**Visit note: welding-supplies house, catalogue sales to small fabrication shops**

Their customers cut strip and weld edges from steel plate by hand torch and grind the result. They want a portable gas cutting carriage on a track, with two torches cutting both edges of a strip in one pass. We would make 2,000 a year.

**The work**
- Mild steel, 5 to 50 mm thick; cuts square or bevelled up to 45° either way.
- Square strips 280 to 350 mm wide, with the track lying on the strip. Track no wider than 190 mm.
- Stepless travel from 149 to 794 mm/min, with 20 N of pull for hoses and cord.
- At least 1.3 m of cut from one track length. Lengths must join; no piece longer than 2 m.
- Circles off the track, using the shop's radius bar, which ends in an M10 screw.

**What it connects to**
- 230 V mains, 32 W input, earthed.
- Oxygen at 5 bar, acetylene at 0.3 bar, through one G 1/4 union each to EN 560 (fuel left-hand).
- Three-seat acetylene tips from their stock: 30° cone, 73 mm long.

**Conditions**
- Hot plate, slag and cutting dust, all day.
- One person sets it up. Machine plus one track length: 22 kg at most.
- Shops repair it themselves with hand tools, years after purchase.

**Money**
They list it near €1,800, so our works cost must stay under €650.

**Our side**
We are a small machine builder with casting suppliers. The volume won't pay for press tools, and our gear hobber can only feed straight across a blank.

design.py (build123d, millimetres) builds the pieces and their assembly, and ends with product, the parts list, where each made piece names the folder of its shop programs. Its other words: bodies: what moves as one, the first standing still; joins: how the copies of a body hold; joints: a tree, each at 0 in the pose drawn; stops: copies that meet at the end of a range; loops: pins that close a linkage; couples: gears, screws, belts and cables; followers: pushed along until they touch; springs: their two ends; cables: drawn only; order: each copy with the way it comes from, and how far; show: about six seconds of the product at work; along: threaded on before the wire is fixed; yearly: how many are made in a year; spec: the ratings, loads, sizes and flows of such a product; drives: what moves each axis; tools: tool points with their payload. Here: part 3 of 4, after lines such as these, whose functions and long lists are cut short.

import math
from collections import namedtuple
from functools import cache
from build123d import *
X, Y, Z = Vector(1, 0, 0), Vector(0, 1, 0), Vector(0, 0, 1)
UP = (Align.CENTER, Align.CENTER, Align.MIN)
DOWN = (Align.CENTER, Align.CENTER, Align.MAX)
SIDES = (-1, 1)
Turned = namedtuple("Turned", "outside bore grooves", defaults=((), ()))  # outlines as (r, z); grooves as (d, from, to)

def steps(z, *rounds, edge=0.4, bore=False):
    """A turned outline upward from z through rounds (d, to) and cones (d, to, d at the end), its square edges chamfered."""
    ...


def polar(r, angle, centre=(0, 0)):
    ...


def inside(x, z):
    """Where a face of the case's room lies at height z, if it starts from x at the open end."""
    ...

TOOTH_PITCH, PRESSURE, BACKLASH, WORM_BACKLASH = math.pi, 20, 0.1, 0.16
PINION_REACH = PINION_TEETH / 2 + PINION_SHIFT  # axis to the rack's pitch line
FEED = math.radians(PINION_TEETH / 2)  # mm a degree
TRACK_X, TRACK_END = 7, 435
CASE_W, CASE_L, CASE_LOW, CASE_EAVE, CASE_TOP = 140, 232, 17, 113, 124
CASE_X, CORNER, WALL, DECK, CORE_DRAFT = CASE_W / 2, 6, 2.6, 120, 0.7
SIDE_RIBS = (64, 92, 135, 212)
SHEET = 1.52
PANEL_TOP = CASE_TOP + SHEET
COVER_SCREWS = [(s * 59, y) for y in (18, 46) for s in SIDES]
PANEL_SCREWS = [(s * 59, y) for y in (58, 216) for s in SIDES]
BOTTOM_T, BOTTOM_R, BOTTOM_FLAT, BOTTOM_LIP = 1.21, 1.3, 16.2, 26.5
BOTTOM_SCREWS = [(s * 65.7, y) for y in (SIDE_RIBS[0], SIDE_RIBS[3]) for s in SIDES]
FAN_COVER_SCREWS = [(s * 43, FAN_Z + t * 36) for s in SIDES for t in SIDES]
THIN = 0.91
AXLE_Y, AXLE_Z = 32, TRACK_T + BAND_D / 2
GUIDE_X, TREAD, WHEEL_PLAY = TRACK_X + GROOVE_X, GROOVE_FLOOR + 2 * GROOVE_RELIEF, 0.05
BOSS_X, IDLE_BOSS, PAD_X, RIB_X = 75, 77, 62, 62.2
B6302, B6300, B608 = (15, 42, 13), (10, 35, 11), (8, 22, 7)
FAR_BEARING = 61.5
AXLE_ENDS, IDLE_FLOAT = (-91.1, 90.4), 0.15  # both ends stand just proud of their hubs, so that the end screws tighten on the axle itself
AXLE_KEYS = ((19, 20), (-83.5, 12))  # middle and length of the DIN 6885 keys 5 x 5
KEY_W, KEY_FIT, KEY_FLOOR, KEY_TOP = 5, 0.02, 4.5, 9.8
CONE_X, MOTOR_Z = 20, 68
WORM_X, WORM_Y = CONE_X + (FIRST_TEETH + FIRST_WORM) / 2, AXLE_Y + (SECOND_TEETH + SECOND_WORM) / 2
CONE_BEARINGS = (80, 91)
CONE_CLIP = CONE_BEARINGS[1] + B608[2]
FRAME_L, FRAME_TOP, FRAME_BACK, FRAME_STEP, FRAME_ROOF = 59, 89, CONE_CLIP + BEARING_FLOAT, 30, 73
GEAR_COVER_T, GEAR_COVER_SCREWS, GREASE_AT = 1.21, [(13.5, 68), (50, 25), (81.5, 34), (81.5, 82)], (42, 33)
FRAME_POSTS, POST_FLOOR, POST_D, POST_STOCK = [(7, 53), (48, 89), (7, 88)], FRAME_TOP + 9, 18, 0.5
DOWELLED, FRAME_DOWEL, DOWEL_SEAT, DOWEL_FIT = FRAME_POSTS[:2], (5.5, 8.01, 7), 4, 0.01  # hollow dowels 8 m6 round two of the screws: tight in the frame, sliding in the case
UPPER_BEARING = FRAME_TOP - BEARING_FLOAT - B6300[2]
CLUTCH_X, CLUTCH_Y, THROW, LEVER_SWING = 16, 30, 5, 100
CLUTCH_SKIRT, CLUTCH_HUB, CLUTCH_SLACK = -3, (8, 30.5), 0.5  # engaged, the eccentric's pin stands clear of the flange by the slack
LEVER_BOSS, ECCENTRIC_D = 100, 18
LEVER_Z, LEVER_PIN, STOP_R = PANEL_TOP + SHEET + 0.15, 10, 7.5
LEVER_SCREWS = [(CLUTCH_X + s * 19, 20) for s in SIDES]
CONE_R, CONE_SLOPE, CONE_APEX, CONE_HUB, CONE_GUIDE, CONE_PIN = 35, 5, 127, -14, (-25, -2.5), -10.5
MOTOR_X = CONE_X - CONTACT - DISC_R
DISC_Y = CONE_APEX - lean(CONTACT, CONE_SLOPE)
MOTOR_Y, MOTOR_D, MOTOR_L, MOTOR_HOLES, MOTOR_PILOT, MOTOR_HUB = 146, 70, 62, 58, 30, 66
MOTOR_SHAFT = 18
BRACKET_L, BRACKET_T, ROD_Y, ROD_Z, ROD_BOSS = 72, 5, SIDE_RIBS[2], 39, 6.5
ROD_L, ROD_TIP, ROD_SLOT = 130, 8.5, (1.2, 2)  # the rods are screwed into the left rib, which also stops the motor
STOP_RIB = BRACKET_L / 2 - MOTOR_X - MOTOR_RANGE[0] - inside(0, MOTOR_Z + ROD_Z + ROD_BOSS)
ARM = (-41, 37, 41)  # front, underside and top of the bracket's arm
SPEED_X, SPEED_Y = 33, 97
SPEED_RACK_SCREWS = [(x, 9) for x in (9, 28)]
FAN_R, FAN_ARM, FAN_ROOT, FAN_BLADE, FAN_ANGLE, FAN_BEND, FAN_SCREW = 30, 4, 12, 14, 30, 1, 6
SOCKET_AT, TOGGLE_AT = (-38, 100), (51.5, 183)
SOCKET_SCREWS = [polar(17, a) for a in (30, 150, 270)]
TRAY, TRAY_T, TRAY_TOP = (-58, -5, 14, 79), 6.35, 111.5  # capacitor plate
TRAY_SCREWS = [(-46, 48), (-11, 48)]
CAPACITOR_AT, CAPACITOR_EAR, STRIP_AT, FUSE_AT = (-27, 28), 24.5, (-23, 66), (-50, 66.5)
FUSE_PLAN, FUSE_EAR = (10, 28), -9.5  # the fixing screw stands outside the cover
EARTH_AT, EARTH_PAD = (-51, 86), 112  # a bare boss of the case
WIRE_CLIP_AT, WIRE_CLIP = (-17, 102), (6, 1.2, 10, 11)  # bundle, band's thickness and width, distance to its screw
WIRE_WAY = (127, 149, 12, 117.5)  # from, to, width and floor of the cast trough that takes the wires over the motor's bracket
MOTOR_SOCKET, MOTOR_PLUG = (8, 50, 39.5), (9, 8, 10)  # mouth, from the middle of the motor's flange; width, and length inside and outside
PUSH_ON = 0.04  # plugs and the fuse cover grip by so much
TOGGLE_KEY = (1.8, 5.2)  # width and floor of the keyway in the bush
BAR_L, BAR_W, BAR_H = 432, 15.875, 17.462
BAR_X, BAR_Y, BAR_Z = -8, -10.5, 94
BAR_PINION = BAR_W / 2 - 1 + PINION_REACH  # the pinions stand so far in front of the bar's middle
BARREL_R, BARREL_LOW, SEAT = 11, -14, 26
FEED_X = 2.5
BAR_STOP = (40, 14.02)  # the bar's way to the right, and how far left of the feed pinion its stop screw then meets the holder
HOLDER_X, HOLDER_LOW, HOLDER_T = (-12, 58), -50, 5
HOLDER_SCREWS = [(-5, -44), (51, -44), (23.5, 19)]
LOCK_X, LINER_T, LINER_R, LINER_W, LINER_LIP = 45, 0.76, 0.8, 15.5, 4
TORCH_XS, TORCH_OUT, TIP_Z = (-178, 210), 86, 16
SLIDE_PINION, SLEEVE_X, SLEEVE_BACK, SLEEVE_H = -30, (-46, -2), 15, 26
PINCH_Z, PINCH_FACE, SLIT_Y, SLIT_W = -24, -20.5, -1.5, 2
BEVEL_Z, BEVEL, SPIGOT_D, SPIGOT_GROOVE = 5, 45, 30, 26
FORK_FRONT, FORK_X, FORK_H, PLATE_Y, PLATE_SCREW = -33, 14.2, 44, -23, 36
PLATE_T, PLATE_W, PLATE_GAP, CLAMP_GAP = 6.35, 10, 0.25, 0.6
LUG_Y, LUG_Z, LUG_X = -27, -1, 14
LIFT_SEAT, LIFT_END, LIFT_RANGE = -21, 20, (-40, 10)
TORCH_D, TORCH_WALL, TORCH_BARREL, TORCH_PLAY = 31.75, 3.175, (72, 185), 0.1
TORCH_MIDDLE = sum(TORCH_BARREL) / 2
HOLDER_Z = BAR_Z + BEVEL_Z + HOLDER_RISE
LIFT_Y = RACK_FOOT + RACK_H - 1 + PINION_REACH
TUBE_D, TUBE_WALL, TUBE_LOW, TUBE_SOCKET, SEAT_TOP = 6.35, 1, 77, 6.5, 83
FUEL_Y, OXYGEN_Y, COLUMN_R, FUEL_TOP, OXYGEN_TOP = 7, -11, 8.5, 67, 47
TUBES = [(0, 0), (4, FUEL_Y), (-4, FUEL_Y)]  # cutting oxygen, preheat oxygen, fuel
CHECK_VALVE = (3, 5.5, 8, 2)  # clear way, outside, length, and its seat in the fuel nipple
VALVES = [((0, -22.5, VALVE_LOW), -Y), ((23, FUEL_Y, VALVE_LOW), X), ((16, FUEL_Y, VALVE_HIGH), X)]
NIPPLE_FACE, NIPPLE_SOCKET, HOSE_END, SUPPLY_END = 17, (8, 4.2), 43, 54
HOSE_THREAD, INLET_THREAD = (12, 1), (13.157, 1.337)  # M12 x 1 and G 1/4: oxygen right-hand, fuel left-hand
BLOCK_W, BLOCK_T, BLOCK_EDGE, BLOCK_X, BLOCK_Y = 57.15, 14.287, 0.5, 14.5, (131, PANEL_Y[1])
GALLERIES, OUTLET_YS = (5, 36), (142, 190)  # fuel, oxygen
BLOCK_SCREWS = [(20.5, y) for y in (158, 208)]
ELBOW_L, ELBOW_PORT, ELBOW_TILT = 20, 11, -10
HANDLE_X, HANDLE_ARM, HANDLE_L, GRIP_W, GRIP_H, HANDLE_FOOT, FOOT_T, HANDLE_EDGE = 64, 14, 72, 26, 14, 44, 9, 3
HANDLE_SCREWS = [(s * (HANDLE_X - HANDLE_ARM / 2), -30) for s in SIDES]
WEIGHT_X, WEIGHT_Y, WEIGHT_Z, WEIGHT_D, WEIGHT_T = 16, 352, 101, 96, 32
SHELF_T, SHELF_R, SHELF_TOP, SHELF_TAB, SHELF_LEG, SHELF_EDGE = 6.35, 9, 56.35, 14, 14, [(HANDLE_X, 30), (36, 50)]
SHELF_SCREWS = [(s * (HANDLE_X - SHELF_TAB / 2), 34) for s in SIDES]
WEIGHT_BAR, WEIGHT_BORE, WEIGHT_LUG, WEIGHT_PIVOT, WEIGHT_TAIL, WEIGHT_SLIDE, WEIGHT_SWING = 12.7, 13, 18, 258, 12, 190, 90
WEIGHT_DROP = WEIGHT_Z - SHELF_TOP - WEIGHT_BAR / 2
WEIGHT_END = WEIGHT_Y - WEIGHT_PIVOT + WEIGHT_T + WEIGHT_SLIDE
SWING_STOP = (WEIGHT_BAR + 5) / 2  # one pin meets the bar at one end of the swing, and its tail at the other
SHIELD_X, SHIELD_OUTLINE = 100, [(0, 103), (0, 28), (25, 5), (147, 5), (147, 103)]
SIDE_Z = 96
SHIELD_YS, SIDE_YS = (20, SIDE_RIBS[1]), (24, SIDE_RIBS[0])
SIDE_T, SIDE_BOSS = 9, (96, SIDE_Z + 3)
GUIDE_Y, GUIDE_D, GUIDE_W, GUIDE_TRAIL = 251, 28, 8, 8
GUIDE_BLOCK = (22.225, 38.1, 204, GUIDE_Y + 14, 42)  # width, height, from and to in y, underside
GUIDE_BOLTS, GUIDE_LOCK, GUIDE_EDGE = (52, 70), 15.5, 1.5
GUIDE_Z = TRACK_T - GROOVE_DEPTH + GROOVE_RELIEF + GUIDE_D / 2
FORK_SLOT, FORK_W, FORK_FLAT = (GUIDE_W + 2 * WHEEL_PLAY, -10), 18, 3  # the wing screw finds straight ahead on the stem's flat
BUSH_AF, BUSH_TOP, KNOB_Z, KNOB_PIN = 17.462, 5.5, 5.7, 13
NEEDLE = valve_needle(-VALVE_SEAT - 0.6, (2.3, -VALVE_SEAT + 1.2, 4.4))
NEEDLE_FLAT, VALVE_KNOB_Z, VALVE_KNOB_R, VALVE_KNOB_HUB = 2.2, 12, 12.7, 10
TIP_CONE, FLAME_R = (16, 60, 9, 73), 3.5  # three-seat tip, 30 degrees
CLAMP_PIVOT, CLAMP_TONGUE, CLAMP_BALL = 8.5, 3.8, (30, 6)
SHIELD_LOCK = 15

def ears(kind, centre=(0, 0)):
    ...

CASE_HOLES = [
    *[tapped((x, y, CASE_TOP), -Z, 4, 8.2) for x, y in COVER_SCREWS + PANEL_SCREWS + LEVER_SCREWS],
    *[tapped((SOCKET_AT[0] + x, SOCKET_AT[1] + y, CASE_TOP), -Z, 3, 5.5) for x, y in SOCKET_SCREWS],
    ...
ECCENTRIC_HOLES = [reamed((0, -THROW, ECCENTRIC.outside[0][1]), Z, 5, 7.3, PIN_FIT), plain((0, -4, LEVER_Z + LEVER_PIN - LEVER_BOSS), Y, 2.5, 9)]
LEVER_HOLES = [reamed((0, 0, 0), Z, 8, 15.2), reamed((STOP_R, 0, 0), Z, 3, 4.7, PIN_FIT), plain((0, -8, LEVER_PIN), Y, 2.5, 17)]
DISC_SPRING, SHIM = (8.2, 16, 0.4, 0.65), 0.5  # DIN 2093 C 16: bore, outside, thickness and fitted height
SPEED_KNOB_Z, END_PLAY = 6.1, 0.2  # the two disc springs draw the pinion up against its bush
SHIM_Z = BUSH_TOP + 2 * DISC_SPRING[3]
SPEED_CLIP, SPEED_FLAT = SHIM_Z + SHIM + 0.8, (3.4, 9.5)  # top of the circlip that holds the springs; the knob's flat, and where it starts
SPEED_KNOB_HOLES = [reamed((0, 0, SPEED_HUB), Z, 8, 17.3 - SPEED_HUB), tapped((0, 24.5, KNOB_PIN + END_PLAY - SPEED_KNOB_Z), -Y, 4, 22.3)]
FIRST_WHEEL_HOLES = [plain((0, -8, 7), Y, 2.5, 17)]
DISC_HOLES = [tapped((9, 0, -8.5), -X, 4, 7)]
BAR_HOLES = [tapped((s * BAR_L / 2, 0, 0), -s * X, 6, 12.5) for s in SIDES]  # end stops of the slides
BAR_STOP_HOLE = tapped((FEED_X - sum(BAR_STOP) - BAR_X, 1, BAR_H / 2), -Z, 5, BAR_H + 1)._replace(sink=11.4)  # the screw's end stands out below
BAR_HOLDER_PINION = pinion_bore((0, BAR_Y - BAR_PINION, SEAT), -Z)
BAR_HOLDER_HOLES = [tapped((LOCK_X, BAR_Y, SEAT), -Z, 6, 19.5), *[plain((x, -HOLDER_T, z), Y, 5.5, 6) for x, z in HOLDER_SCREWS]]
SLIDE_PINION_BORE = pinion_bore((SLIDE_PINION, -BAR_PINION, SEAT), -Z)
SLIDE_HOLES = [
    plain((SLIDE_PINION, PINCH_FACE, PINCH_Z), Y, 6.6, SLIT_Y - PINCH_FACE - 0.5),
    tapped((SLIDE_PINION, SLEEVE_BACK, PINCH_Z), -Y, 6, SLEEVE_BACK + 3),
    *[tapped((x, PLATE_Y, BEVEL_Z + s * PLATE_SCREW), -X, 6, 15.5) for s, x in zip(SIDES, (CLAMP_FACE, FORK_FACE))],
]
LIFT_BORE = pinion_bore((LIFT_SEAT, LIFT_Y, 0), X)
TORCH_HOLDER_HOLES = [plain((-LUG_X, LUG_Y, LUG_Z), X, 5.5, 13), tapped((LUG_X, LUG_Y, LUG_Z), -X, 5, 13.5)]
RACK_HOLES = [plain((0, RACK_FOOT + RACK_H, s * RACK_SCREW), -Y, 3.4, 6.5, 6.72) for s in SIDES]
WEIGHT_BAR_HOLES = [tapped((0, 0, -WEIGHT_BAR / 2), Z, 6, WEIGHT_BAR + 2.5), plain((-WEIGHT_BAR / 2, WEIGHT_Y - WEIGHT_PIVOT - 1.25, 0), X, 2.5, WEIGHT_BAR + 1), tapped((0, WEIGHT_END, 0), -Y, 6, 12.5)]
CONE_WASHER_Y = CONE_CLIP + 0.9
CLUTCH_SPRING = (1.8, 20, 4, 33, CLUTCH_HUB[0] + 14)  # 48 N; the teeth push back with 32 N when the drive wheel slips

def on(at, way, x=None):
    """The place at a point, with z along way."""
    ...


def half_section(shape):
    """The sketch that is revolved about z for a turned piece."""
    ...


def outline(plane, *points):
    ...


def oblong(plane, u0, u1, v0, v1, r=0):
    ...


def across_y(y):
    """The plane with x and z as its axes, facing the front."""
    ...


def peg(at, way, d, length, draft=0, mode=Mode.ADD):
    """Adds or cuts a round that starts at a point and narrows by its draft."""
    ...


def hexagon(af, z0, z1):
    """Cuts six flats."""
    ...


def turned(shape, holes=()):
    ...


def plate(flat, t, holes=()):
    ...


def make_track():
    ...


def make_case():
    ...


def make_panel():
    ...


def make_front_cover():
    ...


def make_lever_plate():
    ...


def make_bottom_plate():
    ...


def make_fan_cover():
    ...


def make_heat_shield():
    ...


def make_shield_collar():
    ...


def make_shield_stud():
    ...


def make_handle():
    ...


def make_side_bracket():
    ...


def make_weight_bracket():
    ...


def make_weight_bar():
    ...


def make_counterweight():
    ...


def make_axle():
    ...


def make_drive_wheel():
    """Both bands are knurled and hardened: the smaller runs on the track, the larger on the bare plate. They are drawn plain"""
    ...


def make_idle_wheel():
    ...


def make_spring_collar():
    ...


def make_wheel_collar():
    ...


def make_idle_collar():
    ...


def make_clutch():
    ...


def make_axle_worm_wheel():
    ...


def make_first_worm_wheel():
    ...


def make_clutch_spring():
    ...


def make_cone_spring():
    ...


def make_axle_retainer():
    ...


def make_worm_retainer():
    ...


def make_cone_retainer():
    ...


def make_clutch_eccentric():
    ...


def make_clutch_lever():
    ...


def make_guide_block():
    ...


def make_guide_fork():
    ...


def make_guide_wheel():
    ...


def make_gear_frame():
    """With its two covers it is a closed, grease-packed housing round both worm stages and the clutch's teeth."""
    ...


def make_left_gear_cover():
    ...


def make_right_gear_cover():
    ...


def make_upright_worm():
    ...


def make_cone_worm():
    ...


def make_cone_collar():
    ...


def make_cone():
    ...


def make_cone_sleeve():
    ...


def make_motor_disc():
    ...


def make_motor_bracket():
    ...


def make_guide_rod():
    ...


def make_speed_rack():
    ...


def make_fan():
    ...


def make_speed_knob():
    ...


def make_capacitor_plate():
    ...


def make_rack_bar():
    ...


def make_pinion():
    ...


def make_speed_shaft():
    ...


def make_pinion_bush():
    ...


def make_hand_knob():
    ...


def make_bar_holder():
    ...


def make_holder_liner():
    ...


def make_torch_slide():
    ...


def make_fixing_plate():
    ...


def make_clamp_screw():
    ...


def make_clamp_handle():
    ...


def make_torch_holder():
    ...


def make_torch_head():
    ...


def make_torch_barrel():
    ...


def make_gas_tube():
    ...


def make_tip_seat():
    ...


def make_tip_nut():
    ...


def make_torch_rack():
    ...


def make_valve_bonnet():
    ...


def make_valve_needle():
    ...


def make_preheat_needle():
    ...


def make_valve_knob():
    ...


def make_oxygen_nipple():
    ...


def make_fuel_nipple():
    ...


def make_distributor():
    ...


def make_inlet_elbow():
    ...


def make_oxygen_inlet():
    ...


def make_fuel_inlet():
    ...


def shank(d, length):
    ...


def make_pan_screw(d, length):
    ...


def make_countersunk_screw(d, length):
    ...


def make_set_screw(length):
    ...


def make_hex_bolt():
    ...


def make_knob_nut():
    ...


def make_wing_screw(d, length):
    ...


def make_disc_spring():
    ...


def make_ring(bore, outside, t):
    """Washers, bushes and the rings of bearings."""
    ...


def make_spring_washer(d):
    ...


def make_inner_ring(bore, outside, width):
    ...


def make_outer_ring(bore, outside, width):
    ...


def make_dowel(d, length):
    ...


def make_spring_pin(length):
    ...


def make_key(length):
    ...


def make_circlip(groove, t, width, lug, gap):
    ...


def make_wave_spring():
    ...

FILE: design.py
def make_grease_nipple():
    with BuildPart() as nipple:
        revolve(half_section(Turned([*shank(6, 5.5), (3, 0), (4.1, 0), (4.1, 3), (2.4, 4), (2.4, 6), (3.25, 7.2), (3.25, 8.2), (2, 10)])))
        hexagon(7, 0, 4)
    return nipple.part


@cache
def make_o_ring(bore, cord):
    with BuildPart() as ring:
        Torus((bore + cord) / 2, cord / 2)
    return ring.part


def motor_plug_section(plane, tight=0):
    """One corner is cut off as a key."""
    h = (MOTOR_PLUG[0] + tight) / 2
    return outline(plane, (-h, -h), (h, -h), (h, h - 1.5), (h - 1.5, h), (-h, h))


def make_motor_plug():
    _, within, proud = MOTOR_PLUG
    return plate(motor_plug_section(Plane.XY.offset(-proud), PUSH_ON), within + proud)


def make_motor():
    right, back, high = MOTOR_SOCKET
    with BuildPart() as motor:  # the shaft points to +z from the flange
        extrude(oblong(Plane.XY, -MOTOR_D / 2, MOTOR_D / 2, -MOTOR_D / 2, MOTOR_D / 2, 5), -9)
        peg((0, 0, 0), -Z, MOTOR_D - 1, MOTOR_L)
        chamfer(motor.edges().group_by(Axis.Z)[0], 3)
        peg((0, 0, 0), Z, MOTOR_PILOT, 2)
        mouth = Plane((-high, right, -back), -X, Y)
        extrude(oblong(mouth, -16, 6, -6, 6), 16)
        extrude(motor_plug_section(mouth), MOTOR_PLUG[1], mode=Mode.SUBTRACT)
        Hole(4.05)
        with GridLocations(MOTOR_HOLES, MOTOR_HOLES, 2, 2):
            Hole(2)
    return motor.part


def make_motor_rotor():
    with BuildPart() as rotor:
        revolve(half_section(Turned(steps(-MOTOR_HUB, (19, -MOTOR_L - 0.2), (8, MOTOR_SHAFT)))))
        extrude(oblong(Plane.XY.offset(6), 3.5, 5, -5, 5), 15, mode=Mode.SUBTRACT)
        for s in SIDES:
            peg((s * FAN_SCREW, 0, -MOTOR_HUB), Z, 3, 4, mode=Mode.SUBTRACT)
    return rotor.part


def make_capacitor():
    with BuildPart() as capacitor:
        Box(37, 23, 13, align=UP)
        fillet(capacitor.edges().filter_by(Axis.Y), 1)
        extrude(oblong(Plane.XY, 12, 29.5, -6, 6, 4), 2.5)
        peg((CAPACITOR_EAR, 0, 0), Z, 4.3, 2.5, mode=Mode.SUBTRACT)
    return capacitor.part


STRIP_PITCH, STRIP_W, STRIP_WIRE = 8, 16.5, 3.4


def make_terminal_strip():
    with BuildPart() as strip:
        Box(21, 5.1, 2.5, align=UP)
        with GridLocations(STRIP_PITCH, 1, 3, 1):
            Box(STRIP_PITCH - 1, STRIP_W, 6.4, align=UP)
            with Locations((0, -4.2), (0, 4.2)):
                Cylinder(3.05, 13, align=UP)
            with Locations((0, -4.2, STRIP_WIRE), (0, 4.2, STRIP_WIRE)):
                Cylinder(2.05, 13, align=UP, mode=Mode.SUBTRACT)
            with Locations(on((0, 0, STRIP_WIRE), Y)):
                Cylinder(2.23, STRIP_W, mode=Mode.SUBTRACT)
        with GridLocations(STRIP_PITCH, 1, 2, 1):
            Hole(1.35)
    return strip.part


@cache
def make_terminal():
    with BuildPart() as terminal:
        for s in SIDES:
            peg((0, s * 4.2, 0), Z, 2.5, 6.5)
            peg((0, s * 4.2, 6.4), Z, 4, 1.7)
        peg((0, -6.25, 0), Y, 4.4, 12.5)
        peg((0, -6.25, 0), Y, 2.8, 12.5, mode=Mode.SUBTRACT)
    return terminal.part


FUSE_BASE, FUSE_Z, FUSE_TAG, FUSE_RIVET_Y = 4, 9.5, 13, 7.75
FUSE_RIVET = Turned(steps(2.6, (3.6, 3.2), (2, FUSE_BASE), edge=0))


def make_fuse_holder():
    with BuildPart() as holder:
        Box(*FUSE_PLAN, FUSE_BASE, align=UP)
        extrude(oblong(Plane.XY, FUSE_EAR - 3, 0, -3, 3, 1), FUSE_BASE)
        with Locations((FUSE_EAR, 0)):
            Hole(1.35)
        with GridLocations(1, 2 * FUSE_RIVET_Y, 1, 2):
            add(turned(FUSE_RIVET), mode=Mode.SUBTRACT)
    return holder.part


def make_fuse_cover():
    width, length = FUSE_PLAN
    with BuildPart() as cover:
        Box(width + 2, length + 2, FUSE_Z + 5, align=UP)
        Box(width - PUSH_ON, length, FUSE_Z + 4, align=UP, mode=Mode.SUBTRACT)
        Box(2.2, length + 2, FUSE_BASE + 2.3, align=UP, mode=Mode.SUBTRACT)
        extrude(oblong(Plane.XY, -width, 0, -3.2, 3.2), FUSE_BASE + 0.2, mode=Mode.SUBTRACT)
    return cover.part


@cache
def make_fuse_clip():
    with BuildPart() as clip:
        with BuildSketch(across_y(10)):
            with Locations((0, FUSE_BASE)):
                Rectangle(4, 4, align=(Align.CENTER, Align.MIN))
            with Locations((0, FUSE_Z)):
                Circle(3)
                Circle(2.6, mode=Mode.SUBTRACT)
                Rectangle(3.2, 10, mode=Mode.SUBTRACT)
                Rectangle(4.3, 4, align=(Align.CENTER, Align.MIN), mode=Mode.SUBTRACT)
        extrude(amount=4.5)
        extrude(oblong(Plane.XY.offset(FUSE_BASE), -1.4, 1.4, 9, FUSE_TAG), 0.5)
        with Locations((0, FUSE_RIVET_Y)):
            add(turned(FUSE_RIVET))
    return clip.part


def make_fuse():
    return turned(Turned(steps(-10, (5.2, -5), (4.8, 5), (5.2, 10), edge=0)))


def make_wire_clip():
    d, t, width, reach = WIRE_CLIP
    with BuildPart() as clip:
        with BuildSketch(Plane.XZ):
            Rectangle(reach + width / 2, 2 * t, align=Align.MIN)
            with Locations((0, d / 2 + t)):
                Circle(d / 2 + t)
                Circle(d / 2, mode=Mode.SUBTRACT)
        extrude(amount=width / 2, both=True)
        with Locations((reach, 0)):
            Hole(2.2)
    return clip.part


def make_earth_tag():
    with BuildPart() as tag:
        Cylinder(4, 0.8, align=UP)
        extrude(oblong(Plane.XY, -2, 2, 0, 12), 0.8)
        peg((0, 6, 2.2), Y, 4, 6)
        Hole(2.15)
    return tag.part


TOGGLE_TAGS, TOGGLE_PIVOT = (-9.5, 0, 9.5), 7.8


def make_toggle_switch():
    with BuildPart() as switch:
        Box(29, 17.5, 20, align=DOWN)
        Cylinder(6, 12, align=UP)
        peg((0, 0, 3), Z, 8.74, 10, mode=Mode.SUBTRACT)
        extrude(oblong(Plane.XY, TOGGLE_KEY[1], 7, -TOGGLE_KEY[0] / 2, TOGGLE_KEY[0] / 2), 12, mode=Mode.SUBTRACT)
        with Locations(*[(x, 0, -20) for x in TOGGLE_TAGS]):
            Box(0.8, 6.3, 8, align=DOWN)
    return switch.part


def make_toggle_plug():
    with BuildPart() as plug:
        with Locations((0, 0, -20)):
            Box(27, 11, 12, align=DOWN)
            with Locations(*[(x, 0) for x in TOGGLE_TAGS]):
                Box(0.8 - PUSH_ON, 6.3, 8, align=DOWN, mode=Mode.SUBTRACT)
    return plug.part


def make_toggle_lever():
    """Its sleeve drops into a notch of the bush in the middle position; it is drawn lifted."""
    with BuildPart() as lever:
        Sphere(4.32)
        Cone(2, 2.9, 18.7, align=UP)
        with Locations((0, 0, 5.5)):
            Cylinder(3.8, 9, align=UP)
        with Locations((0, 0, 18.7)):
            Sphere(3)
    return lever.part


def make_toggle_nut():
    with BuildPart() as nut:
        revolve(half_section(Turned([(8.2, 0), (8.2, 2), (6.9, 2.5)], [(6, 0), (6, 2.5)])))
        hexagon(14, 0, 2.5)
    return nut.part


SOCKET_PINS, SOCKET_BACK = [polar(r, a) for r, a in ((5.5, 210), (5.5, 330), (3, 90))], -7  # live, neutral, earth


def make_socket():
    with BuildPart() as socket:
        revolve(half_section(Turned(steps(SOCKET_BACK, (22, 0), (42, 2.5), (24, 13)))))
        peg((0, 0, 13), -Z, 18, 9, mode=Mode.SUBTRACT)
        for at in SOCKET_PINS:
            peg((*at, SOCKET_BACK), -Z, 3, 5)
        with Locations(*SOCKET_SCREWS):
            Hole(1.7)
    return socket.part


def make_socket_connector():
    with BuildPart() as connector:
        peg((0, 0, SOCKET_BACK), -Z, 18, 7)
        for at in SOCKET_PINS:
            peg((*at, SOCKET_BACK), -Z, 3, 5, mode=Mode.SUBTRACT)
    return connector.part


PLUG_ARM = (-40, 62)


def make_plug():
    return turned(Turned([(8.9, 4), (8.9, 13), (11.5, 13), (11.5, 14), (10.5, 14), (10.5, 24)]))


def make_plug_ring():
    return turned(Turned(steps(5.5, (28, 15.5), edge=0.8), [(12, 5.5), (12, 14), (10.6, 14), (10.6, 15.5)]))


def make_plug_boot():
    x, z = PLUG_ARM
    with BuildPart() as boot:
        revolve(half_section(Turned([(10.5, 24), (10.5, 36), (11.8, 39), (11.5, 48), (9, z - 1)])))
        with Locations((0, 0, z - 2)):
            Sphere(9.8)
        peg((0, 0, z), -X, 15, -x, 1.5)
    return boot.part


@cache
def make_cutting_tip():
    d0, z0, d1, z1 = TIP_CONE
    with BuildPart() as tip:
        revolve(half_section(Turned(steps(0, (10.5, 27, 15), (15, 56.8), (18.4, z0 - 0.2), (d0, z0), (d0, z1, d1), edge=0), steps(0, (1.6, 12), (2.6, z1), bore=True, edge=0), [(7.6, 62.2, 64.3), (7.6, 67.7, 69.8)])))
        with PolarLocations(FLAME_R, 6):
            Cylinder(0.7, 69.5, align=UP, mode=Mode.SUBTRACT)  # the flame gases mix in these
    return tip.part


def union_nut(af, thread, z0, z1, neck):
    with BuildPart() as nut:
        corner = 0.58 * af
        revolve(half_section(Turned([(af / 2 - 0.1, z0), (corner, z0 + 0.8), (corner, z1 - 1.2), (af / 2 - 0.8, z1)], [(thread / 2, z0), (thread / 2, z1 - 2), (neck / 2, z1 - 2), (neck / 2, z1)])))
        hexagon(af, z0, z1)
    return nut.part


@cache
def make_hose_nut():
    return union_nut(14, HOSE_THREAD[0], 6, 19, 8.2)


@cache
def make_hose_end():
    """Tail and crimped ferrule."""
    tail = [(3, 11.4), (4.5, 14), (4.5, 14.5), (5.2, 14.5), (5.2, 17), (4, 17), (4, 19.5)]
    ferrule = [(6, 19.5), (7.5, 21.5), (7.5, 26), (6.9, 28), (6.9, 33), (7.5, 35), (7.5, HOSE_END - 1.5), (8.1, HOSE_END)]
    return turned(Turned(tail + ferrule, [(2.25, 11.4), (2.25, HOSE_END)]))


@cache
def make_supply_nut():
    return union_nut(17, INLET_THREAD[0], 15, 30, 10.1)


@cache
def make_supply_tail():
    barbs = [p for z in (39, 44, 49) for p in ((4.7, z), (5, z), (4.7, z + 4))]
    return turned(Turned([(3.25, 21), (5, 24), (5, 24.5), (5.6, 24.5), (5.6, 28), (5, 28), (5, 36), (4.7, 36), *barbs, (4.7, SUPPLY_END)], [(2.5, 21), (2.5, SUPPLY_END)]))


@cache
def make_supply_hose():
    return turned(Turned([(8, 37), (8, SUPPLY_END)], [(4.5, 37), (4.5, SUPPLY_END)]))


@cache
def make_hose_clip():
    with BuildPart() as clip:
        peg((0, 0, 42), Z, 17.6, 9)
        peg((-8, -11.5, 46.5), X, 7.5, 15)
        peg((-13, -11.5, 46.5), X, 6.5, 5)
        peg((0, 0, 42), Z, 16, 9, mode=Mode.SUBTRACT)
    return clip.part


# ---- Places

TORCH_Y = BAR_Y - TORCH_OUT
TRAY_LOW = TRAY_TOP - TRAY_T
BLOCK_TOP = PANEL_TOP + BLOCK_T
CLAMP_X = SPIGOT_GROOVE / 2 + PLATE_T

axle = on((0, AXLE_Y, AXLE_Z), X, Z)
upright = on((WORM_X, WORM_Y, 0), Z, -Y)
cone_axis = on((CONE_X, 0, MOTOR_Z), Y, X)
motor_place = on((MOTOR_X, MOTOR_Y, MOTOR_Z), -Y, -Z)
fan_place = on((MOTOR_X, MOTOR_Y + MOTOR_HUB, MOTOR_Z), Y, -Z)
motor_screws = [motor_place * Pos(s * MOTOR_HOLES / 2, t * MOTOR_HOLES / 2, BRACKET_T) for s in SIDES for t in SIDES]
fan_screws = [fan_place * Pos(s * FAN_SCREW, 0, THIN) for s in SIDES]
speed_rack_place = Pos(MOTOR_X, SPEED_Y + PINION_REACH, MOTOR_Z + ARM[1])
rods = [on((-inside(STOP_RIB, z + 4), ROD_Y, z), X, Z) for z in (MOTOR_Z - ROD_Z, MOTOR_Z + ROD_Z)]
motor_plug_place = on(motor_place.position + MOTOR_SOCKET, X, Z)
retainers = {"axle": on((-BOSS_X - SHEET, AXLE_Y, AXLE_Z), X, Y), "worm": Pos(WORM_X, WORM_Y, FRAME_TOP), "cone": on((CONE_X, FRAME_BACK, MOTOR_Z), Y, X)}
lever_place = Pos(CLUTCH_X, CLUTCH_Y, LEVER_Z)
socket_place = Pos(*SOCKET_AT, PANEL_TOP)
toggle_place = on((*TOGGLE_AT, CASE_TOP), Z, Y)
strip_place = on((*STRIP_AT, TRAY_LOW), -Z, -X)
fuse_place = on((*FUSE_AT, TRAY_LOW), -Z, -X)
earth_place = on((*EARTH_AT, EARTH_PAD), -Z, Y)
wire_clip_place = on((*WIRE_CLIP_AT, DECK), -Z, X)
weight_place = on((WEIGHT_X, WEIGHT_Y, WEIGHT_Z), Y, Z)
weight_bar_place = Pos(WEIGHT_X, WEIGHT_PIVOT, WEIGHT_Z - WEIGHT_DROP)
bar_holder_place = Pos(FEED_X, 0, BAR_Z)
bar_ends = [Pos(BAR_X, BAR_Y, BAR_Z) * on(h.at, -h.way) for h in BAR_HOLES] + [weight_bar_place * on((0, WEIGHT_END, 0), Y)]
slides = [Pos(x, BAR_Y, BAR_Z) for x in TORCH_XS]
clamps = [p * on((CLAMP_X, PLATE_Y, BEVEL_Z - PLATE_SCREW), X, Z) for p in slides]
holders = [Pos(x, TORCH_Y, HOLDER_Z) for x in TORCH_XS]
barrels = [Pos(x, TORCH_Y, TIP_Z + TORCH_MIDDLE) for x in TORCH_XS]
torches = [Pos(x, TORCH_Y, TIP_Z) * Rot(0, 0, turn) for x, turn in zip(TORCH_XS, (0, 180))]  # the side valves face the carriage
heads = [p * Pos(0, 0, TORCH_BARREL[1]) for p in torches]
valves = [p * on(at, way, Z) for p in heads for at, way in VALVES]
fuel_ports = [p * Pos(0, FUEL_Y, FUEL_TOP) for p in heads] + [Pos(GALLERIES[0], y, BLOCK_TOP) for y in OUTLET_YS]
oxygen_ports = [p * Pos(0, OXYGEN_Y, OXYGEN_TOP) for p in heads] + [Pos(GALLERIES[1], y, BLOCK_TOP) for y in OUTLET_YS]
elbows = [Pos(x, BLOCK_Y[1], PANEL_TOP + BLOCK_T / 2) * Rot(0, ELBOW_TILT, 0) * on((0, 0, 0), Y, Z) for x in GALLERIES]
inlets = [p * on((BLOCK_T / 2, 0, ELBOW_PORT), X, Y) for p in elbows]
pinions = [  # bar feed, slides, lifts, speed
    on((FEED_X, BAR_Y - BAR_PINION, BAR_Z + SEAT), Z, Y),
    *[p * on((SLIDE_PINION, -BAR_PINION, SEAT), Z, Y) * Rot(0, 0, (x + SLIDE_PINION - FEED_X) % TOOTH_PITCH / FEED) for p, x in zip(slides, TORCH_XS)],
    *[p * on((LIFT_SEAT, LIFT_Y, 0), -X, -Y) for p in holders],
    on((SPEED_X, SPEED_Y, CASE_TOP), Z, Y),
]


def up(z):
    return Pos(0, 0, z)


if __name__ == "__main__":
    pinion, bush, hand_knob, spring_pin = make_pinion(), make_pinion_bush(), make_hand_knob(), make_spring_pin(16)
    slide, holder, fixing_plate, clamp_screw, clamp_handle = make_torch_slide(), make_torch_holder(), make_fixing_plate(), make_clamp_screw(), make_clamp_handle()
    head, barrel, tube, seat, tip_nut, torch_rack = make_torch_head(), make_torch_barrel(), make_gas_tube(), make_tip_seat(), make_tip_nut(), make_torch_rack()
    bonnet, needle, preheat_needle, valve_knob = make_valve_bonnet(), make_valve_needle(), make_preheat_needle(), make_valve_knob()
    fuel_nipple, oxygen_nipple, elbow, rod = make_fuel_nipple(), make_oxygen_nipple(), make_inlet_elbow(), make_guide_rod()
    shield_collar, shield_stud = make_shield_collar(), make_shield_stud()
    axle_ends = [on((x, AXLE_Y, AXLE_Z), s * X) for s, x in zip(SIDES, AXLE_ENDS)]
    assembly = Compound(children=[
        Pos(TRACK_X, TRACK_END, 0) * make_track(),  # Track-1
        Location() * make_case(),  # Case-1
        up(CASE_TOP) * make_panel(),  # Panel-1
        up(CASE_TOP) * make_front_cover(),  # Front cover-1
        up(PANEL_TOP) * make_lever_plate(),  # Lever plate-1
        up(CASE_LOW - BOTTOM_T) * make_bottom_plate(),  # Bottom plate-1
        on((0, CASE_L + THIN, 0), -Y, X) * make_fan_cover(),  # Fan cover-1
        Pos(0, CASE_L, CASE_EAVE) * make_handle(),  # Handle-1
        on((-CASE_X, 0, 2 * SIDE_Z), -X, Y) * make_side_bracket(),  # Side bracket-1
        on((SHIELD_X, 0, 0), X, Y) * make_heat_shield(),  # Heat shield-1
        *[on((CASE_X, y, SIDE_Z), X, s * Z) * shield_collar for s, y in zip(SIDES, SHIELD_YS)],  # Shield collar
        *[on((SHIELD_X, y, SIDE_Z), -X) * shield_stud for y in SHIELD_YS],  # Shield stud
        *[on((SHIELD_X + SHEET, y, SIDE_Z), X) * make_pan_screw(4, 8) for y in SHIELD_YS],  # Shield screw
        Pos(CASE_X + SHIELD_LOCK, SHIELD_YS[1], SIDE_Z + 3.9 + 8) * Rot(0, 0, 60) * make_wing_screw(4, 8),  # Shield wing screw-1
        *[Pos(*at, PANEL_TOP + washer) * make_pan_screw(4, 8) for places, washer in ((COVER_SCREWS, 0), (PANEL_SCREWS, 0.5)) for at in places],  # Panel screw
        *[Pos(*at, PANEL_TOP + SHEET) * make_pan_screw(4, 10) for at in LEVER_SCREWS],  # Lever plate screw
        *[on((*at, CASE_LOW - BOTTOM_T), -Z) * make_pan_screw(4, 8) for at in BOTTOM_SCREWS],  # Bottom screw
        *[on((x, CASE_L + THIN, z), Y) * make_pan_screw(4, 8) for x, z in FAN_COVER_SCREWS],  # Fan cover screw
        *[on((x, CASE_L + FOOT_T + 0.08, CASE_EAVE + z), Y) * make_pan_screw(5, 16) for x, z in HANDLE_SCREWS],  # Handle screw
        *[on((-CASE_X - SIDE_T, y, SIDE_Z), -X) * make_countersunk_screw(5, 16) for y in SIDE_YS],  # Side bracket screw
        on((0, CASE_L, SHELF_TOP), -Z, -X) * make_weight_bracket(),  # Weight bracket-1
        *[on((x, CASE_L + SHELF_T, z), Y) * make_pan_screw(6, 16) for x, z in SHELF_SCREWS],  # Weight bracket screw
        Pos(WEIGHT_X + SWING_STOP, WEIGHT_PIVOT + SWING_STOP, SHELF_TOP - SHELF_T) * make_dowel(5, 12),  # Swing stop pin-1
        weight_bar_place * make_weight_bar(),  # Weight bar-1
        on((WEIGHT_X, WEIGHT_PIVOT, SHELF_TOP - SHELF_T), -Z) * make_wing_screw(6, 20),  # Swing wing screw-1
        weight_bar_place * on((0, WEIGHT_BAR_HOLES[1].at.Y, 0), X) * spring_pin,  # Weight roll pin-1
        weight_place * make_counterweight(),  # Counterweight-1
        on((WEIGHT_X, WEIGHT_Y + WEIGHT_T / 2, SHELF_TOP - 16), -Z) * make_wing_screw(6, 16),  # Weight screw-1
        axle * make_axle(),  # Axle-1
        on((0, AXLE_Y, AXLE_Z), -X, Z) * make_drive_wheel(),  # Drive wheel-1
        axle * make_idle_wheel(),  # Idle wheel-1
        axle * up(79.1) * make_ring(10.02, 14.03, 10),  # Idle wheel bush-1
        *[p * make_ring(6.4, 18, 1.6) for p in axle_ends],  # Axle washer
        *[p * up(1.6) * make_ring(6.4, 11, 0.7) for p in axle_ends],  # Axle lock washer
        *[p * up(2.3) * make_pan_screw(6, 12) for p in axle_ends],  # Axle screw
        axle * on((KEY_FLOOR, 0, AXLE_KEYS[0][0]), X, Z) * make_key(AXLE_KEYS[0][1]),  # Clutch key-1
        axle * on((KEY_FLOOR, 0, AXLE_KEYS[1][0]), X, Z) * make_key(AXLE_KEYS[1][1]),  # Wheel key-1
        axle * up(-BOSS_X) * make_inner_ring(*B6302),  # Bearing 6302 inner ring-1
        axle * up(-BOSS_X) * make_outer_ring(*B6302),  # Bearing 6302 outer ring-1
        *[p * make_inner_ring(*B6300) for p in (axle * up(FAR_BEARING), upright * up(UPPER_BEARING))],  # Bearing 6300 inner ring
        *[p * make_outer_ring(*B6300) for p in (axle * up(FAR_BEARING), upright * up(UPPER_BEARING))],  # Bearing 6300 outer ring
        *[p * make_inner_ring(*B608) for p in (upright * up(FRAME_STEP - B608[2]), *[cone_axis * up(y) for y in CONE_BEARINGS])],  # Bearing 608 inner ring
        *[p * make_outer_ring(*B608) for p in (upright * up(FRAME_STEP - B608[2]), *[cone_axis * up(y) for y in CONE_BEARINGS])],  # Bearing 608 outer ring
        axle * up(0.05 - PAD_X) * make_circlip(14.3, 1, 2.2, 3.6, 3.3),  # Axle circlip-1
        axle * up(FAR_BEARING + B6300[2]) * make_wave_spring(),  # Axle wave spring-1
        axle * make_spring_collar(),  # Spring collar-1
        axle * make_wheel_collar(),  # Wheel collar-1
        axle * make_idle_collar(),  # Idle collar-1
        axle * up(CLUTCH_HUB[0] - CLUTCH_SPRING[4]) * make_clutch_spring(),  # Clutch spring-1
        axle * make_clutch(),  # Clutch-1
        on((WORM_X, AXLE_Y, AXLE_Z), X, Y) * make_axle_worm_wheel(),  # Axle worm wheel-1
        retainers["axle"] * make_axle_retainer(),  # Axle retainer-1
        retainers["worm"] * make_worm_retainer(),  # Worm retainer-1
        retainers["cone"] * make_cone_retainer(),  # Cone retainer-1
        *[retainers[k] * on((*at, SHEET * (s > 0)), s * Z) * make_pan_screw(3, 8) for k, s in (("axle", -1), ("worm", 1), ("cone", 1)) for at in ears(k)],  # Retainer screw
        Pos(CLUTCH_X, CLUTCH_Y, LEVER_BOSS) * make_clutch_eccentric(),  # Clutch eccentric-1
        Pos(CLUTCH_X, CLUTCH_Y - THROW, LEVER_BOSS + ECCENTRIC_HOLES[0].at.Z + ECCENTRIC_HOLES[0].length - 12) * make_dowel(5, 12),  # Eccentric pin-1
        lever_place * make_clutch_lever(),  # Clutch lever-1
        lever_place * Pos(STOP_R, 0, LEVER_HOLES[1].length - 6) * make_dowel(3, 6),  # Lever stop pin-1
        lever_place * on((0, 0, LEVER_PIN), Y) * spring_pin,  # Lever roll pin-1
        Location() * make_gear_frame(),  # Gear frame-1
        *[Pos(*at, POST_FLOOR) * make_pan_screw(5, 20) for at in FRAME_POSTS],  # Frame screw
        *[Pos(*at, FRAME_TOP - DOWEL_SEAT) * make_ring(*FRAME_DOWEL) for at in DOWELLED],  # Frame dowel
        on((-GEAR_COVER_T, 0, 0), X, Y) * make_left_gear_cover(),  # Left gear cover-1
        on((FRAME_L, 0, 0), X, Y) * make_right_gear_cover(),  # Right gear cover-1
        *[on((x, y, z), way) * make_pan_screw(3, 6) for x, way in ((-GEAR_COVER_T, -X), (FRAME_L + GEAR_COVER_T, X)) for y, z in GEAR_COVER_SCREWS],  # Gear cover screw
        Pos(*GREASE_AT, FRAME_ROOF) * make_grease_nipple(),  # Grease nipple-1
        upright * up(AXLE_Z) * make_upright_worm(),  # Upright worm-1
        on((WORM_X, WORM_Y, MOTOR_Z), Z, -X) * make_first_worm_wheel(),  # First worm wheel-1
        on((WORM_X, WORM_Y, MOTOR_Z + FIRST_WHEEL_HOLES[0].at.Z), Y) * spring_pin,  # Worm wheel roll pin-1
        cone_axis * up(WORM_Y) * make_cone_worm(),  # Cone worm-1
        cone_axis * up(CONE_BEARINGS[0] + B608[2]) * make_cone_collar(),  # Cone collar-1
        cone_axis * up(CONE_CLIP + 0.05) * make_circlip(7.6, 0.8, 1.5, 3.2, 1.8),  # Cone circlip-1
        cone_axis * up(CONE_WASHER_Y) * make_ring(8.4, 16, 1.6),  # Cone washer-1
        cone_axis * up(CONE_WASHER_Y + 1.6) * make_cone_spring(),  # Cone spring-1
        cone_axis * up(CONE_APEX) * make_cone(),  # Cone-1
        cone_axis * up(CONE_APEX) * make_cone_sleeve(),  # Cone sleeve-1
        on((CONE_X, CONE_APEX + CONE_PIN, MOTOR_Z), X) * spring_pin,  # Cone roll pin-1
        Pos(MOTOR_X, MOTOR_Y, MOTOR_Z) * make_motor_bracket(),  # Motor bracket-1
        motor_place * make_motor(),  # Motor-1
        motor_place * make_motor_rotor(),  # Motor rotor-1
        motor_plug_place * make_motor_plug(),  # Motor plug-1
        *[p * make_spring_washer(4) for p in motor_screws],  # Motor lock washer
        *[p * up(0.9) * make_pan_screw(4, 12) for p in motor_screws],  # Motor screw
        motor_place * up(MOTOR_Y - DISC_Y) * make_motor_disc(),  # Motor disc-1
        motor_place * on((3.5 + 5, 0, MOTOR_Y - DISC_Y + DISC_HOLES[0].at.Z), X) * make_set_screw(5),  # Disc set screw-1
        fan_place * make_fan(),  # Fan-1
        *[p * make_spring_washer(3) for p in fan_screws],  # Fan lock washer
        *[p * up(0.8) * make_pan_screw(3, 5) for p in fan_screws],  # Fan screw
        *[p * rod for p in rods],  # Guide rod
        speed_rack_place * make_speed_rack(),  # Speed rack-1
        *[speed_rack_place * Pos(*at, ARM[2] - ARM[1]) * make_countersunk_screw(4, 10) for at in SPEED_RACK_SCREWS],  # Speed rack screw
        *[pinions[5] * on((0, 0, z), way) * make_disc_spring() for z, way in ((BUSH_TOP, Z), (SHIM_Z, -Z))],  # Disc spring
        pinions[5] * up(SHIM_Z) * make_ring(8.1, 14, SHIM),  # Knob shim-1
        pinions[5] * up(END_PLAY) * make_speed_shaft(),  # Speed shaft-1
        pinions[5] * up(SHIM_Z + SHIM) * make_circlip(7.6, 0.8, 1.5, 3.2, 1.8),  # Speed circlip-1
        Pos(SPEED_X, SPEED_Y, CASE_TOP + SPEED_KNOB_Z) * make_speed_knob(),  # Speed knob-1
        on((SPEED_X, SPEED_Y + SPEED_FLAT[0] + 16, CASE_TOP + SPEED_KNOB_Z + SPEED_KNOB_HOLES[1].at.Z), Y) * make_set_screw(16),  # Knob set screw-1
        up(TRAY_LOW) * make_capacitor_plate(),  # Capacitor plate-1
        *[Pos(*at, CASE_TOP - 0.12) * make_countersunk_screw(4, 20) for at in TRAY_SCREWS],  # Capacitor plate screw
        on((*CAPACITOR_AT, TRAY_LOW), -Z, -X) * make_capacitor(),  # Capacitor-1
        on((CAPACITOR_AT[0] - CAPACITOR_EAR, CAPACITOR_AT[1], TRAY_LOW - 2.5), -Z) * make_pan_screw(4, 8),  # Capacitor screw-1
        strip_place * make_terminal_strip(),  # Terminal strip-1
        *[strip_place * Pos(k * STRIP_PITCH, 0, STRIP_WIRE) * make_terminal() for k in (1, 0, -1)],  # Terminal
        *[strip_place * Pos(s * STRIP_PITCH / 2, 0, 6.4) * make_pan_screw(2.5, 10) for s in SIDES],  # Terminal strip screw
        fuse_place * make_fuse_holder(),  # Fuse holder-1
        *[fuse_place * Rot(0, 0, a) * make_fuse_clip() for a in (0, 180)],  # Fuse clip
        fuse_place * Pos(FUSE_EAR, 0, FUSE_BASE) * make_pan_screw(2.5, 10),  # Fuse holder screw-1
        fuse_place * make_fuse_cover(),  # Fuse cover-1
        fuse_place * on((0, 0, FUSE_Z), Y) * make_fuse(),  # Fuse-1
        earth_place * make_earth_tag(),  # Earth tag-1
        *[p * make_ring(4.3, 8, 0.5) for p in (earth_place * up(0.8), *[Pos(*at, PANEL_TOP) for at in PANEL_SCREWS])],  # Earth lock washer
        earth_place * up(1.3) * make_pan_screw(4, 8),  # Earth screw-1
        wire_clip_place * make_wire_clip(),  # Wire clip-1
        wire_clip_place * Pos(WIRE_CLIP[3], 0, 2 * WIRE_CLIP[1]) * make_ring(3.2, 7, 0.5),  # Wire clip washer-1
        wire_clip_place * Pos(WIRE_CLIP[3], 0, 2 * WIRE_CLIP[1] + 0.5) * make_pan_screw(3, 6),  # Wire clip screw-1
        toggle_place * make_toggle_switch(),  # Toggle switch-1
        toggle_place * make_toggle_plug(),  # Toggle plug-1
        toggle_place * up(TOGGLE_PIVOT) * make_toggle_lever(),  # Toggle lever-1
        Pos(*TOGGLE_AT, PANEL_TOP) * make_toggle_nut(),  # Toggle nut-1

        socket_place * make_socket(),  # Socket-1
        socket_place * make_socket_connector(),  # Socket connector-1
        *[socket_place * Pos(*at, 2.5) * make_pan_screw(3, 8) for at in SOCKET_SCREWS],  # Socket screw
        socket_place * make_plug(),  # Plug-1
        socket_place * make_plug_ring(),  # Plug ring-1
        socket_place * make_plug_boot(),  # Plug boot-1
        Location() * make_guide_block(),  # Guide block-1
        *[on((CASE_X + GUIDE_BLOCK[0], SIDE_RIBS[3], z), X) * make_hex_bolt() for z in GUIDE_BOLTS],  # Guide block bolt
        on((GUIDE_X, GUIDE_Y + FORK_FLAT + 16, GUIDE_BLOCK[4] + GUIDE_LOCK), Y, Z) * make_wing_screw(6, 16),  # Guide wing screw-1
        Pos(GUIDE_X, GUIDE_Y, GUIDE_BLOCK[4]) * make_guide_fork(),  # Guide fork-1
        on((GUIDE_X - FORK_W / 2, GUIDE_Y + GUIDE_TRAIL, GUIDE_Z), X) * make_dowel(5, 18),  # Guide wheel pin-1
        on((GUIDE_X, GUIDE_Y + GUIDE_TRAIL, GUIDE_Z), X) * make_guide_wheel(),  # Guide wheel-1
        bar_holder_place * make_bar_holder(),  # Bar holder-1
        *[bar_holder_place * on((x, -HOLDER_T, z), -Y) * make_pan_screw(5, 12) for x, z in HOLDER_SCREWS],  # Bar holder screw
        bar_holder_place * Pos(sum(HOLDER_X) / 2, BAR_Y, BAR_H / 2) * make_holder_liner(),  # Holder liner-1
        bar_holder_place * Pos(LOCK_X, BAR_Y, BAR_H / 2 + LINER_T + 20) * Rot(0, 0, 50) * make_wing_screw(6, 20),  # Bar wing screw-1
        Pos(BAR_X, BAR_Y, BAR_Z) * make_rack_bar(),  # Rack bar-1
        Pos(BAR_X, BAR_Y, BAR_Z - 0.1) * on(BAR_STOP_HOLE.at, Z) * make_countersunk_screw(5, 25),  # Bar stop screw-1
        *[p * make_ring(6.4, 18, 1.6) for p in bar_ends],  # Bar end washer
        *[p * up(1.6) * make_pan_screw(6, 12) for p in bar_ends],  # Bar end screw
        *[p * pinion for p in pinions[:5]],  # Pinion
        *[p * bush for p in pinions],  # Pinion bush
        *[p * up(KNOB_Z) * hand_knob for p in pinions[:3]],  # Hand knob
        *[p * up(KNOB_Z) * hand_knob for p in pinions[3:5]],  # Lift knob
        *[p * on((0, 0, KNOB_PIN), X) * spring_pin for p in pinions[:5]],  # Knob roll pin
        *[p * slide for p in slides],  # Torch slide
        *[p * on((SLIDE_PINION, PINCH_FACE, PINCH_Z), -Y, X) * Rot(0, 0, a) * make_wing_screw(6, 30) for p, a in zip(slides, (20, 60))],  # Slide wing screw
        *[p * on((CLAMP_X - PLATE_T, PLATE_Y, BEVEL_Z), X, Y) * fixing_plate for p in slides],  # Fixing plate
        *[p * on((CLAMP_X, PLATE_Y, BEVEL_Z + PLATE_SCREW), X) * make_pan_screw(6, 20) for p in slides],  # Fixing plate screw
        *[p * clamp_screw for p in clamps],  # Clamp screw
        *[p * up(CLAMP_PIVOT) * Rot(fold, 0, 0) * clamp_handle for p, fold in zip(clamps, (0, 90))],  # Clamp handle
        *[p * on((0, 0, CLAMP_PIVOT), X) * make_spring_pin(12) for p in clamps],  # Clamp roll pin
        *[p * holder for p in holders],  # Torch holder
        *[p * on((-LUG_X, LUG_Y, LUG_Z), -X) * make_pan_screw(5, 25) for p in holders],  # Torch holder screw
        *[p * head for p in heads],  # Torch head
        *[p * Rot(0, turn, 0) * barrel for p, turn in zip(barrels, (180, 0))],  # Torch barrel
        *[p * Pos(*at, TUBE_LOW) * tube for p in torches for at in TUBES],  # Gas tube
        *[p * seat for p in torches],  # Tip seat
        *[p * make_cutting_tip() for p in torches],  # Cutting tip
        *[p * tip_nut for p in torches],  # Tip nut
        *[p * torch_rack for p in barrels],  # Torch rack
        *[p * on(h.at, Y) * make_countersunk_screw(3, 8) for p in barrels for h in RACK_HOLES],  # Torch rack screw
        *[p * bonnet for p in valves],  # Valve bonnet
        *[p * needle for k, p in enumerate(valves) if k % 3 != 1],  # Valve needle
        *[p * preheat_needle for p in valves[1::3]],  # Preheat needle
        *[p * up(sum(NEEDLE.grooves[0][1:]) / 2) * make_o_ring(4.2, 1) for p in valves],  # Valve O-ring
        *[p * up(-1.2) * make_o_ring(10, 1.5) for p in valves],  # Bonnet O-ring
        *[p * up(VALVE_KNOB_Z) * valve_knob for p in valves],  # Valve knob
        *[p * up(VALVE_KNOB_Z + VALVE_KNOB_HUB) * make_knob_nut() for p in valves],  # Valve nut
        *[p * fuel_nipple for p in fuel_ports],  # Fuel nipple
        *[p * up(CHECK_VALVE[3]) * make_ring(*CHECK_VALVE[:3]) for p in fuel_ports[:2]],  # Non-return valve
        *[p * oxygen_nipple for p in oxygen_ports],  # Oxygen nipple
        *[p * Rot(0, 0, 30) * make_hose_nut() for p in fuel_ports],  # Fuel hose nut
        *[p * Rot(0, 0, 30) * make_hose_nut() for p in oxygen_ports],  # Oxygen hose nut
        *[p * make_hose_end() for p in fuel_ports],  # Fuel hose end
        *[p * make_hose_end() for p in oxygen_ports],  # Oxygen hose end
        up(PANEL_TOP) * make_distributor(),  # Distributor-1
        *[Pos(*at, BLOCK_TOP) * make_pan_screw(5, 25) for at in BLOCK_SCREWS],  # Distributor screw
        *[p * elbow for p in elbows],  # Inlet elbow
        inlets[0] * make_fuel_inlet(),  # Fuel inlet-1
        inlets[1] * make_oxygen_inlet(),  # Oxygen inlet-1
        inlets[0] * make_supply_nut(),  # Fuel supply nut-1
        inlets[1] * make_supply_nut(),  # Oxygen supply nut-1
        *[p * make_supply_tail() for p in inlets],  # Supply tail
        *[p * make_supply_hose() for p in inlets],  # Supply hose
        *[p * make_hose_clip() for p in inlets],  # Hose clip
    ])


# ---- Product


def made(material, finish, *names, **more):
    return {n: {"folder": n.lower().replace(" ", "_"), "material": material, "finish": finish, **more} for n in names}


def bought(what, *names, **more):
    return {n: {"bought": what, **more} for n in names}


def thread(male, d, pitch, z0, z1, at=(0, 0)):
    return {"male": male, "d": d, "pitch": pitch, "from": [*at, z0], "to": [*at, z1]}


def taps(holes):
    return [{"male": False, "d": h.size, "pitch": h.pitch, "from": list(h.at), "to": list(h.at + h.way * h.length)} for h in holes if h.pitch]


def copies(name, *numbers):
    return [f"{name}-{n}" for n in numbers]


def every(name, count):
    return copies(name, *range(1, count + 1))


def each(n, *names):
    return [f"{name}-{n}" for name in names]


def point(place, x=0, y=0, z=0):
    return [round(v, 3) for v in (place * Pos(x, y, z)).position]


def heading(place, way=Z):
    return [round(v, 5) for v in (place * Pos(way)).position - place.position]


def put(names, way, travel, **more):
    return {"put": [names] if isinstance(names, str) else names, "from": list(way), "travel": travel, **more}


def first(*names):
    return {"put": list(names)}


def bearing(size, n):
    return each(n, f"Bearing {size} inner ring", f"Bearing {size} outer ring")


def joint(name, kind, parent, at, axis, **more):
    return {"name": name, "type": kind, "on": parent, "moves": more.pop("moves", name), "at": list(at), "axis": list(axis), **more}


def pinion_set(n):
    out = heading(pinions[n - 1])
    return [put(f"Pinion-{n}", out, 45), put(f"Pinion bush-{n}", out, 45), put(KNOBS[n - 1], out, 25), put(f"Knob roll pin-{n}", heading(pinions[n - 1], -X), 20)]


def torch_steps(n):
    """The gas ways are brazed and leak tested before the barrel is slid over them."""
    mine = range(3 * n - 2, 3 * n + 1)
    steps = [first(f"Torch head-{n}"), put(each(n, "Fuel nipple", "Oxygen nipple"), Z, 40), put(copies("Gas tube", *mine), -Z, 15), put(f"Tip seat-{n}", -Z, 15), put(f"Torch barrel-{n}", -Z, 150)]
    for k in mine:
        out = Vector(heading(valves[k - 1]))
        steps += [
            {"group": f"valve {k}", "steps": [first(NEEDLES[k - 1]), put(f"Valve O-ring-{k}", out, 30), put(f"Valve bonnet-{k}", out, 40), put(f"Bonnet O-ring-{k}", -out, 20)]},
            put(f"@valve {k}", out, 25),
            put(f"Valve knob-{k}", out, 20),
            put(f"Valve nut-{k}", out, 12),
        ]
    return steps + [put(f"Non-return valve-{n}", Z, 20), put(f"Cutting tip-{n}", -Z, 30), put(f"Tip nut-{n}", -Z, 65), put(f"Torch rack-{n}", Y, 15), put(copies("Torch rack screw", 2 * n - 1, 2 * n), Y, 15)]


def side_steps(n, side):
    return [
        {"group": f"slide {n}", "steps": [first(f"Torch slide-{n}"), put(f"Slide wing screw-{n}", -Y, 40)]},
        put(f"@slide {n}", side * X, 80),
        put(f"Bar end washer-{n}", side * X, 10),
        put(f"Bar end screw-{n}", side * X, 15),
        *pinion_set(1 + n),
        {"group": f"torch {n}", "steps": torch_steps(n)},
        {"group": f"holder {n}", "steps": [first(f"Torch holder-{n}"), put(f"@torch {n}", Z, 140), put(f"Torch holder screw-{n}", -X, 30), *pinion_set(3 + n)]},
        put(f"@holder {n}", -Y, 40),
        put(f"Fixing plate-{n}", X, 20),
        put(f"Fixing plate screw-{n}", X, 25),
        {"group": f"clamp {n}", "steps": [first(f"Clamp screw-{n}"), put(f"Clamp handle-{n}", X, 15), put(f"Clamp roll pin-{n}", Z, 15)]},
        put(f"@clamp {n}", X, 22),
    ]


def cable(d, finish, *points):
    return {"d": d, "finish": finish, "through": [[body, list(at), *[list(w) for w in way]] for body, at, *way in points]}


def hose(finish, ports, n, arch):
    """From the distributor over its free arch to torch n: 600 between the ferrules to the left one, 900 to the right."""
    body = f"{HANDS[n]} torch"
    return cable(12, finish, ("carriage", point(ports[2 + n], z=HOSE_END), Z), *[("carriage", p) for p in arch], (body, point(ports[n], z=HOSE_END), -Z))


def terminal(k, end, level=0):
    return (STRIP_AT[0] + (k - 1) * STRIP_PITCH, STRIP_AT[1] + end * 6.3, TRAY_LOW - STRIP_WIRE + level)


def socket_pin(k):
    return point(socket_place, *SOCKET_PINS[k], SOCKET_BACK - 7)


def fuse_lead(end):
    """From a tag of the fuse holder out through the notch of its cover."""
    return [("carriage", point(fuse_place, 0, end * y, FUSE_BASE + 1.2), end * Y) for y in (FUSE_TAG - 1, FUSE_TAG + 3)]


def loom(k):
    """Wire k of seven on its way through the clip and along the trough."""
    x, z = polar(1.9 * (k < 6), 60 * k, (WIRE_CLIP_AT[0], 0))
    clip = [(x, WIRE_CLIP_AT[1] + s * WIRE_CLIP[2] / 2, z + DECK - WIRE_CLIP[0] / 2 - WIRE_CLIP[1]) for s in SIDES]
    return [("carriage", p, Y) for p in (*clip, *[(x, y, z + WIRE_WAY[3] + WIRE_CLIP[0] / 2) for y in WIRE_WAY[:2]])]


def to_toggle(k, tag):
    x, y, z = point(toggle_place, TOGGLE_TAGS[tag], 5.5, -29)
    return [*loom(k), ("carriage", (4, 172 + 2.5 * tag, 114), (1, 0.3, -0.3)), ("carriage", (x, y, z), X)]


def to_motor(k, side, level):
    """A free loop takes up the motor's slide."""
    x, y, z = point(motor_plug_place, 2 * level, 2 * side, -MOTOR_PLUG[2])
    return [*loom(k), ("motor slide", (x - 28 + 2 * side, y - 14 + 2 * side, z + 3), (0, 1, -0.2)), ("motor slide", (x - 14, y, z), X), ("motor slide", (x, y, z), X)]


HANDS = ("left", "right")
KNOBS = every("Hand knob", 3) + every("Lift knob", 2)
NEEDLES = [name for n in (1, 2) for name in (f"Valve needle-{2 * n - 1}", f"Preheat needle-{n}", f"Valve needle-{2 * n}")]
VALVE_NAMES = [f"{hand} {gas} valve" for hand in HANDS for gas in ("cutting", "preheat", "fuel")]
EARTH_END = point(earth_place, 0, 12, 2.2)
BAR_RANGE = [SHIELD_X + SHEET - TORCH_XS[1] - SLEEVE_X[0], BAR_STOP[0]]  # until the right slide meets the shield, or the stop screw the holder
SLIDE_RANGES = ([0, 112], [BAR_RANGE[0], 0])  # until a slide meets the case or the shield
TRAVEL = [-1350, 220]
GUIDE_UNLOCK = 450  # off the flat, the wing screw still stands in the stem's groove and keeps the fork in
RED, DARK, GREY = "#6b3438 rubber", "#39424c rubber", "#4a4a4a rubber"
MOTOR_NAME = "capacitor induction motor 230 V 10 W 1500 rpm, 70 frame, double shaft, with thermal cut-out and 4-way socket"
TOGGLE_NAME = "reversing toggle switch, single pole, on-off-on, lever locked in the middle until lifted, 10 A 250 V, sealed M12 x 1 bush"
STRIP_NAME = "screw terminal strip, 3 ways at 8 mm, 250 V 10 A"
FUSE_NAME = "covered chassis fuse holder for 5 x 20, one screw, solder tags, 250 V 6.3 A"
PLUG_NAME = "angled metal cable plug, 3 contacts, 250 V 10 A, on a 5 m rubber cord"

product = {
    "name": "Two-torch oxy-fuel track cutting carriage",
    "yearly": 2000,
    "pieces": {
        **made("mild steel S235", "#6e7076 steel", "Track"),
        **made("aluminium A380", "#8c8983 paint", "Case", threads=taps(CASE_HOLES)),
        **made("aluminium A380", "#8c8983 paint", "Handle", "Side bracket"),
        **made("aluminium A380", "#989694 paint", "Bar holder", threads=taps(BAR_HOLDER_PINION + BAR_HOLDER_HOLES)),
        **made("aluminium A356", "#4c4a48 paint", "Torch slide", threads=taps(SLIDE_PINION_BORE + SLIDE_HOLES)),
        **made("aluminium A356", "#66635f paint", "Torch holder", threads=taps(LIFT_BORE + TORCH_HOLDER_HOLES)),
        **made("aluminium A380", "#a9a9ab paint", "Hand knob"),
        **made("aluminium A380", "#4c4a48 paint", "Lift knob", folder="hand_knob"),
        **made("zinc", "chrome", "Valve knob", "Clutch lever"),
        **made("bakelite", "black plastic", "Speed knob"),
        **made("aluminium 5052-H32", "aluminium", "Panel", "Fan", "Capacitor plate"),
        **made("stainless steel 430", "stainless steel", "Front cover", "Lever plate"),
        **made("steel DC01", "#403c38 paint", "Bottom plate", "Fan cover"),
        **made("steel DC01", "blackened steel", "Heat shield"),
        **made("steel DC01", "zinc steel", "Axle retainer", "Worm retainer", "Cone retainer", "Left gear cover", "Right gear cover"),
        **made("mild steel S235", "zinc steel", "Guide rod", threads=[thread(True, 6, 1, -ROD_TIP, -1.6)]),
        **made("wear steel 450 HB", "blackened steel", "Fixing plate"),
        **made("mild steel S235", "zinc steel", "Weight bracket"),
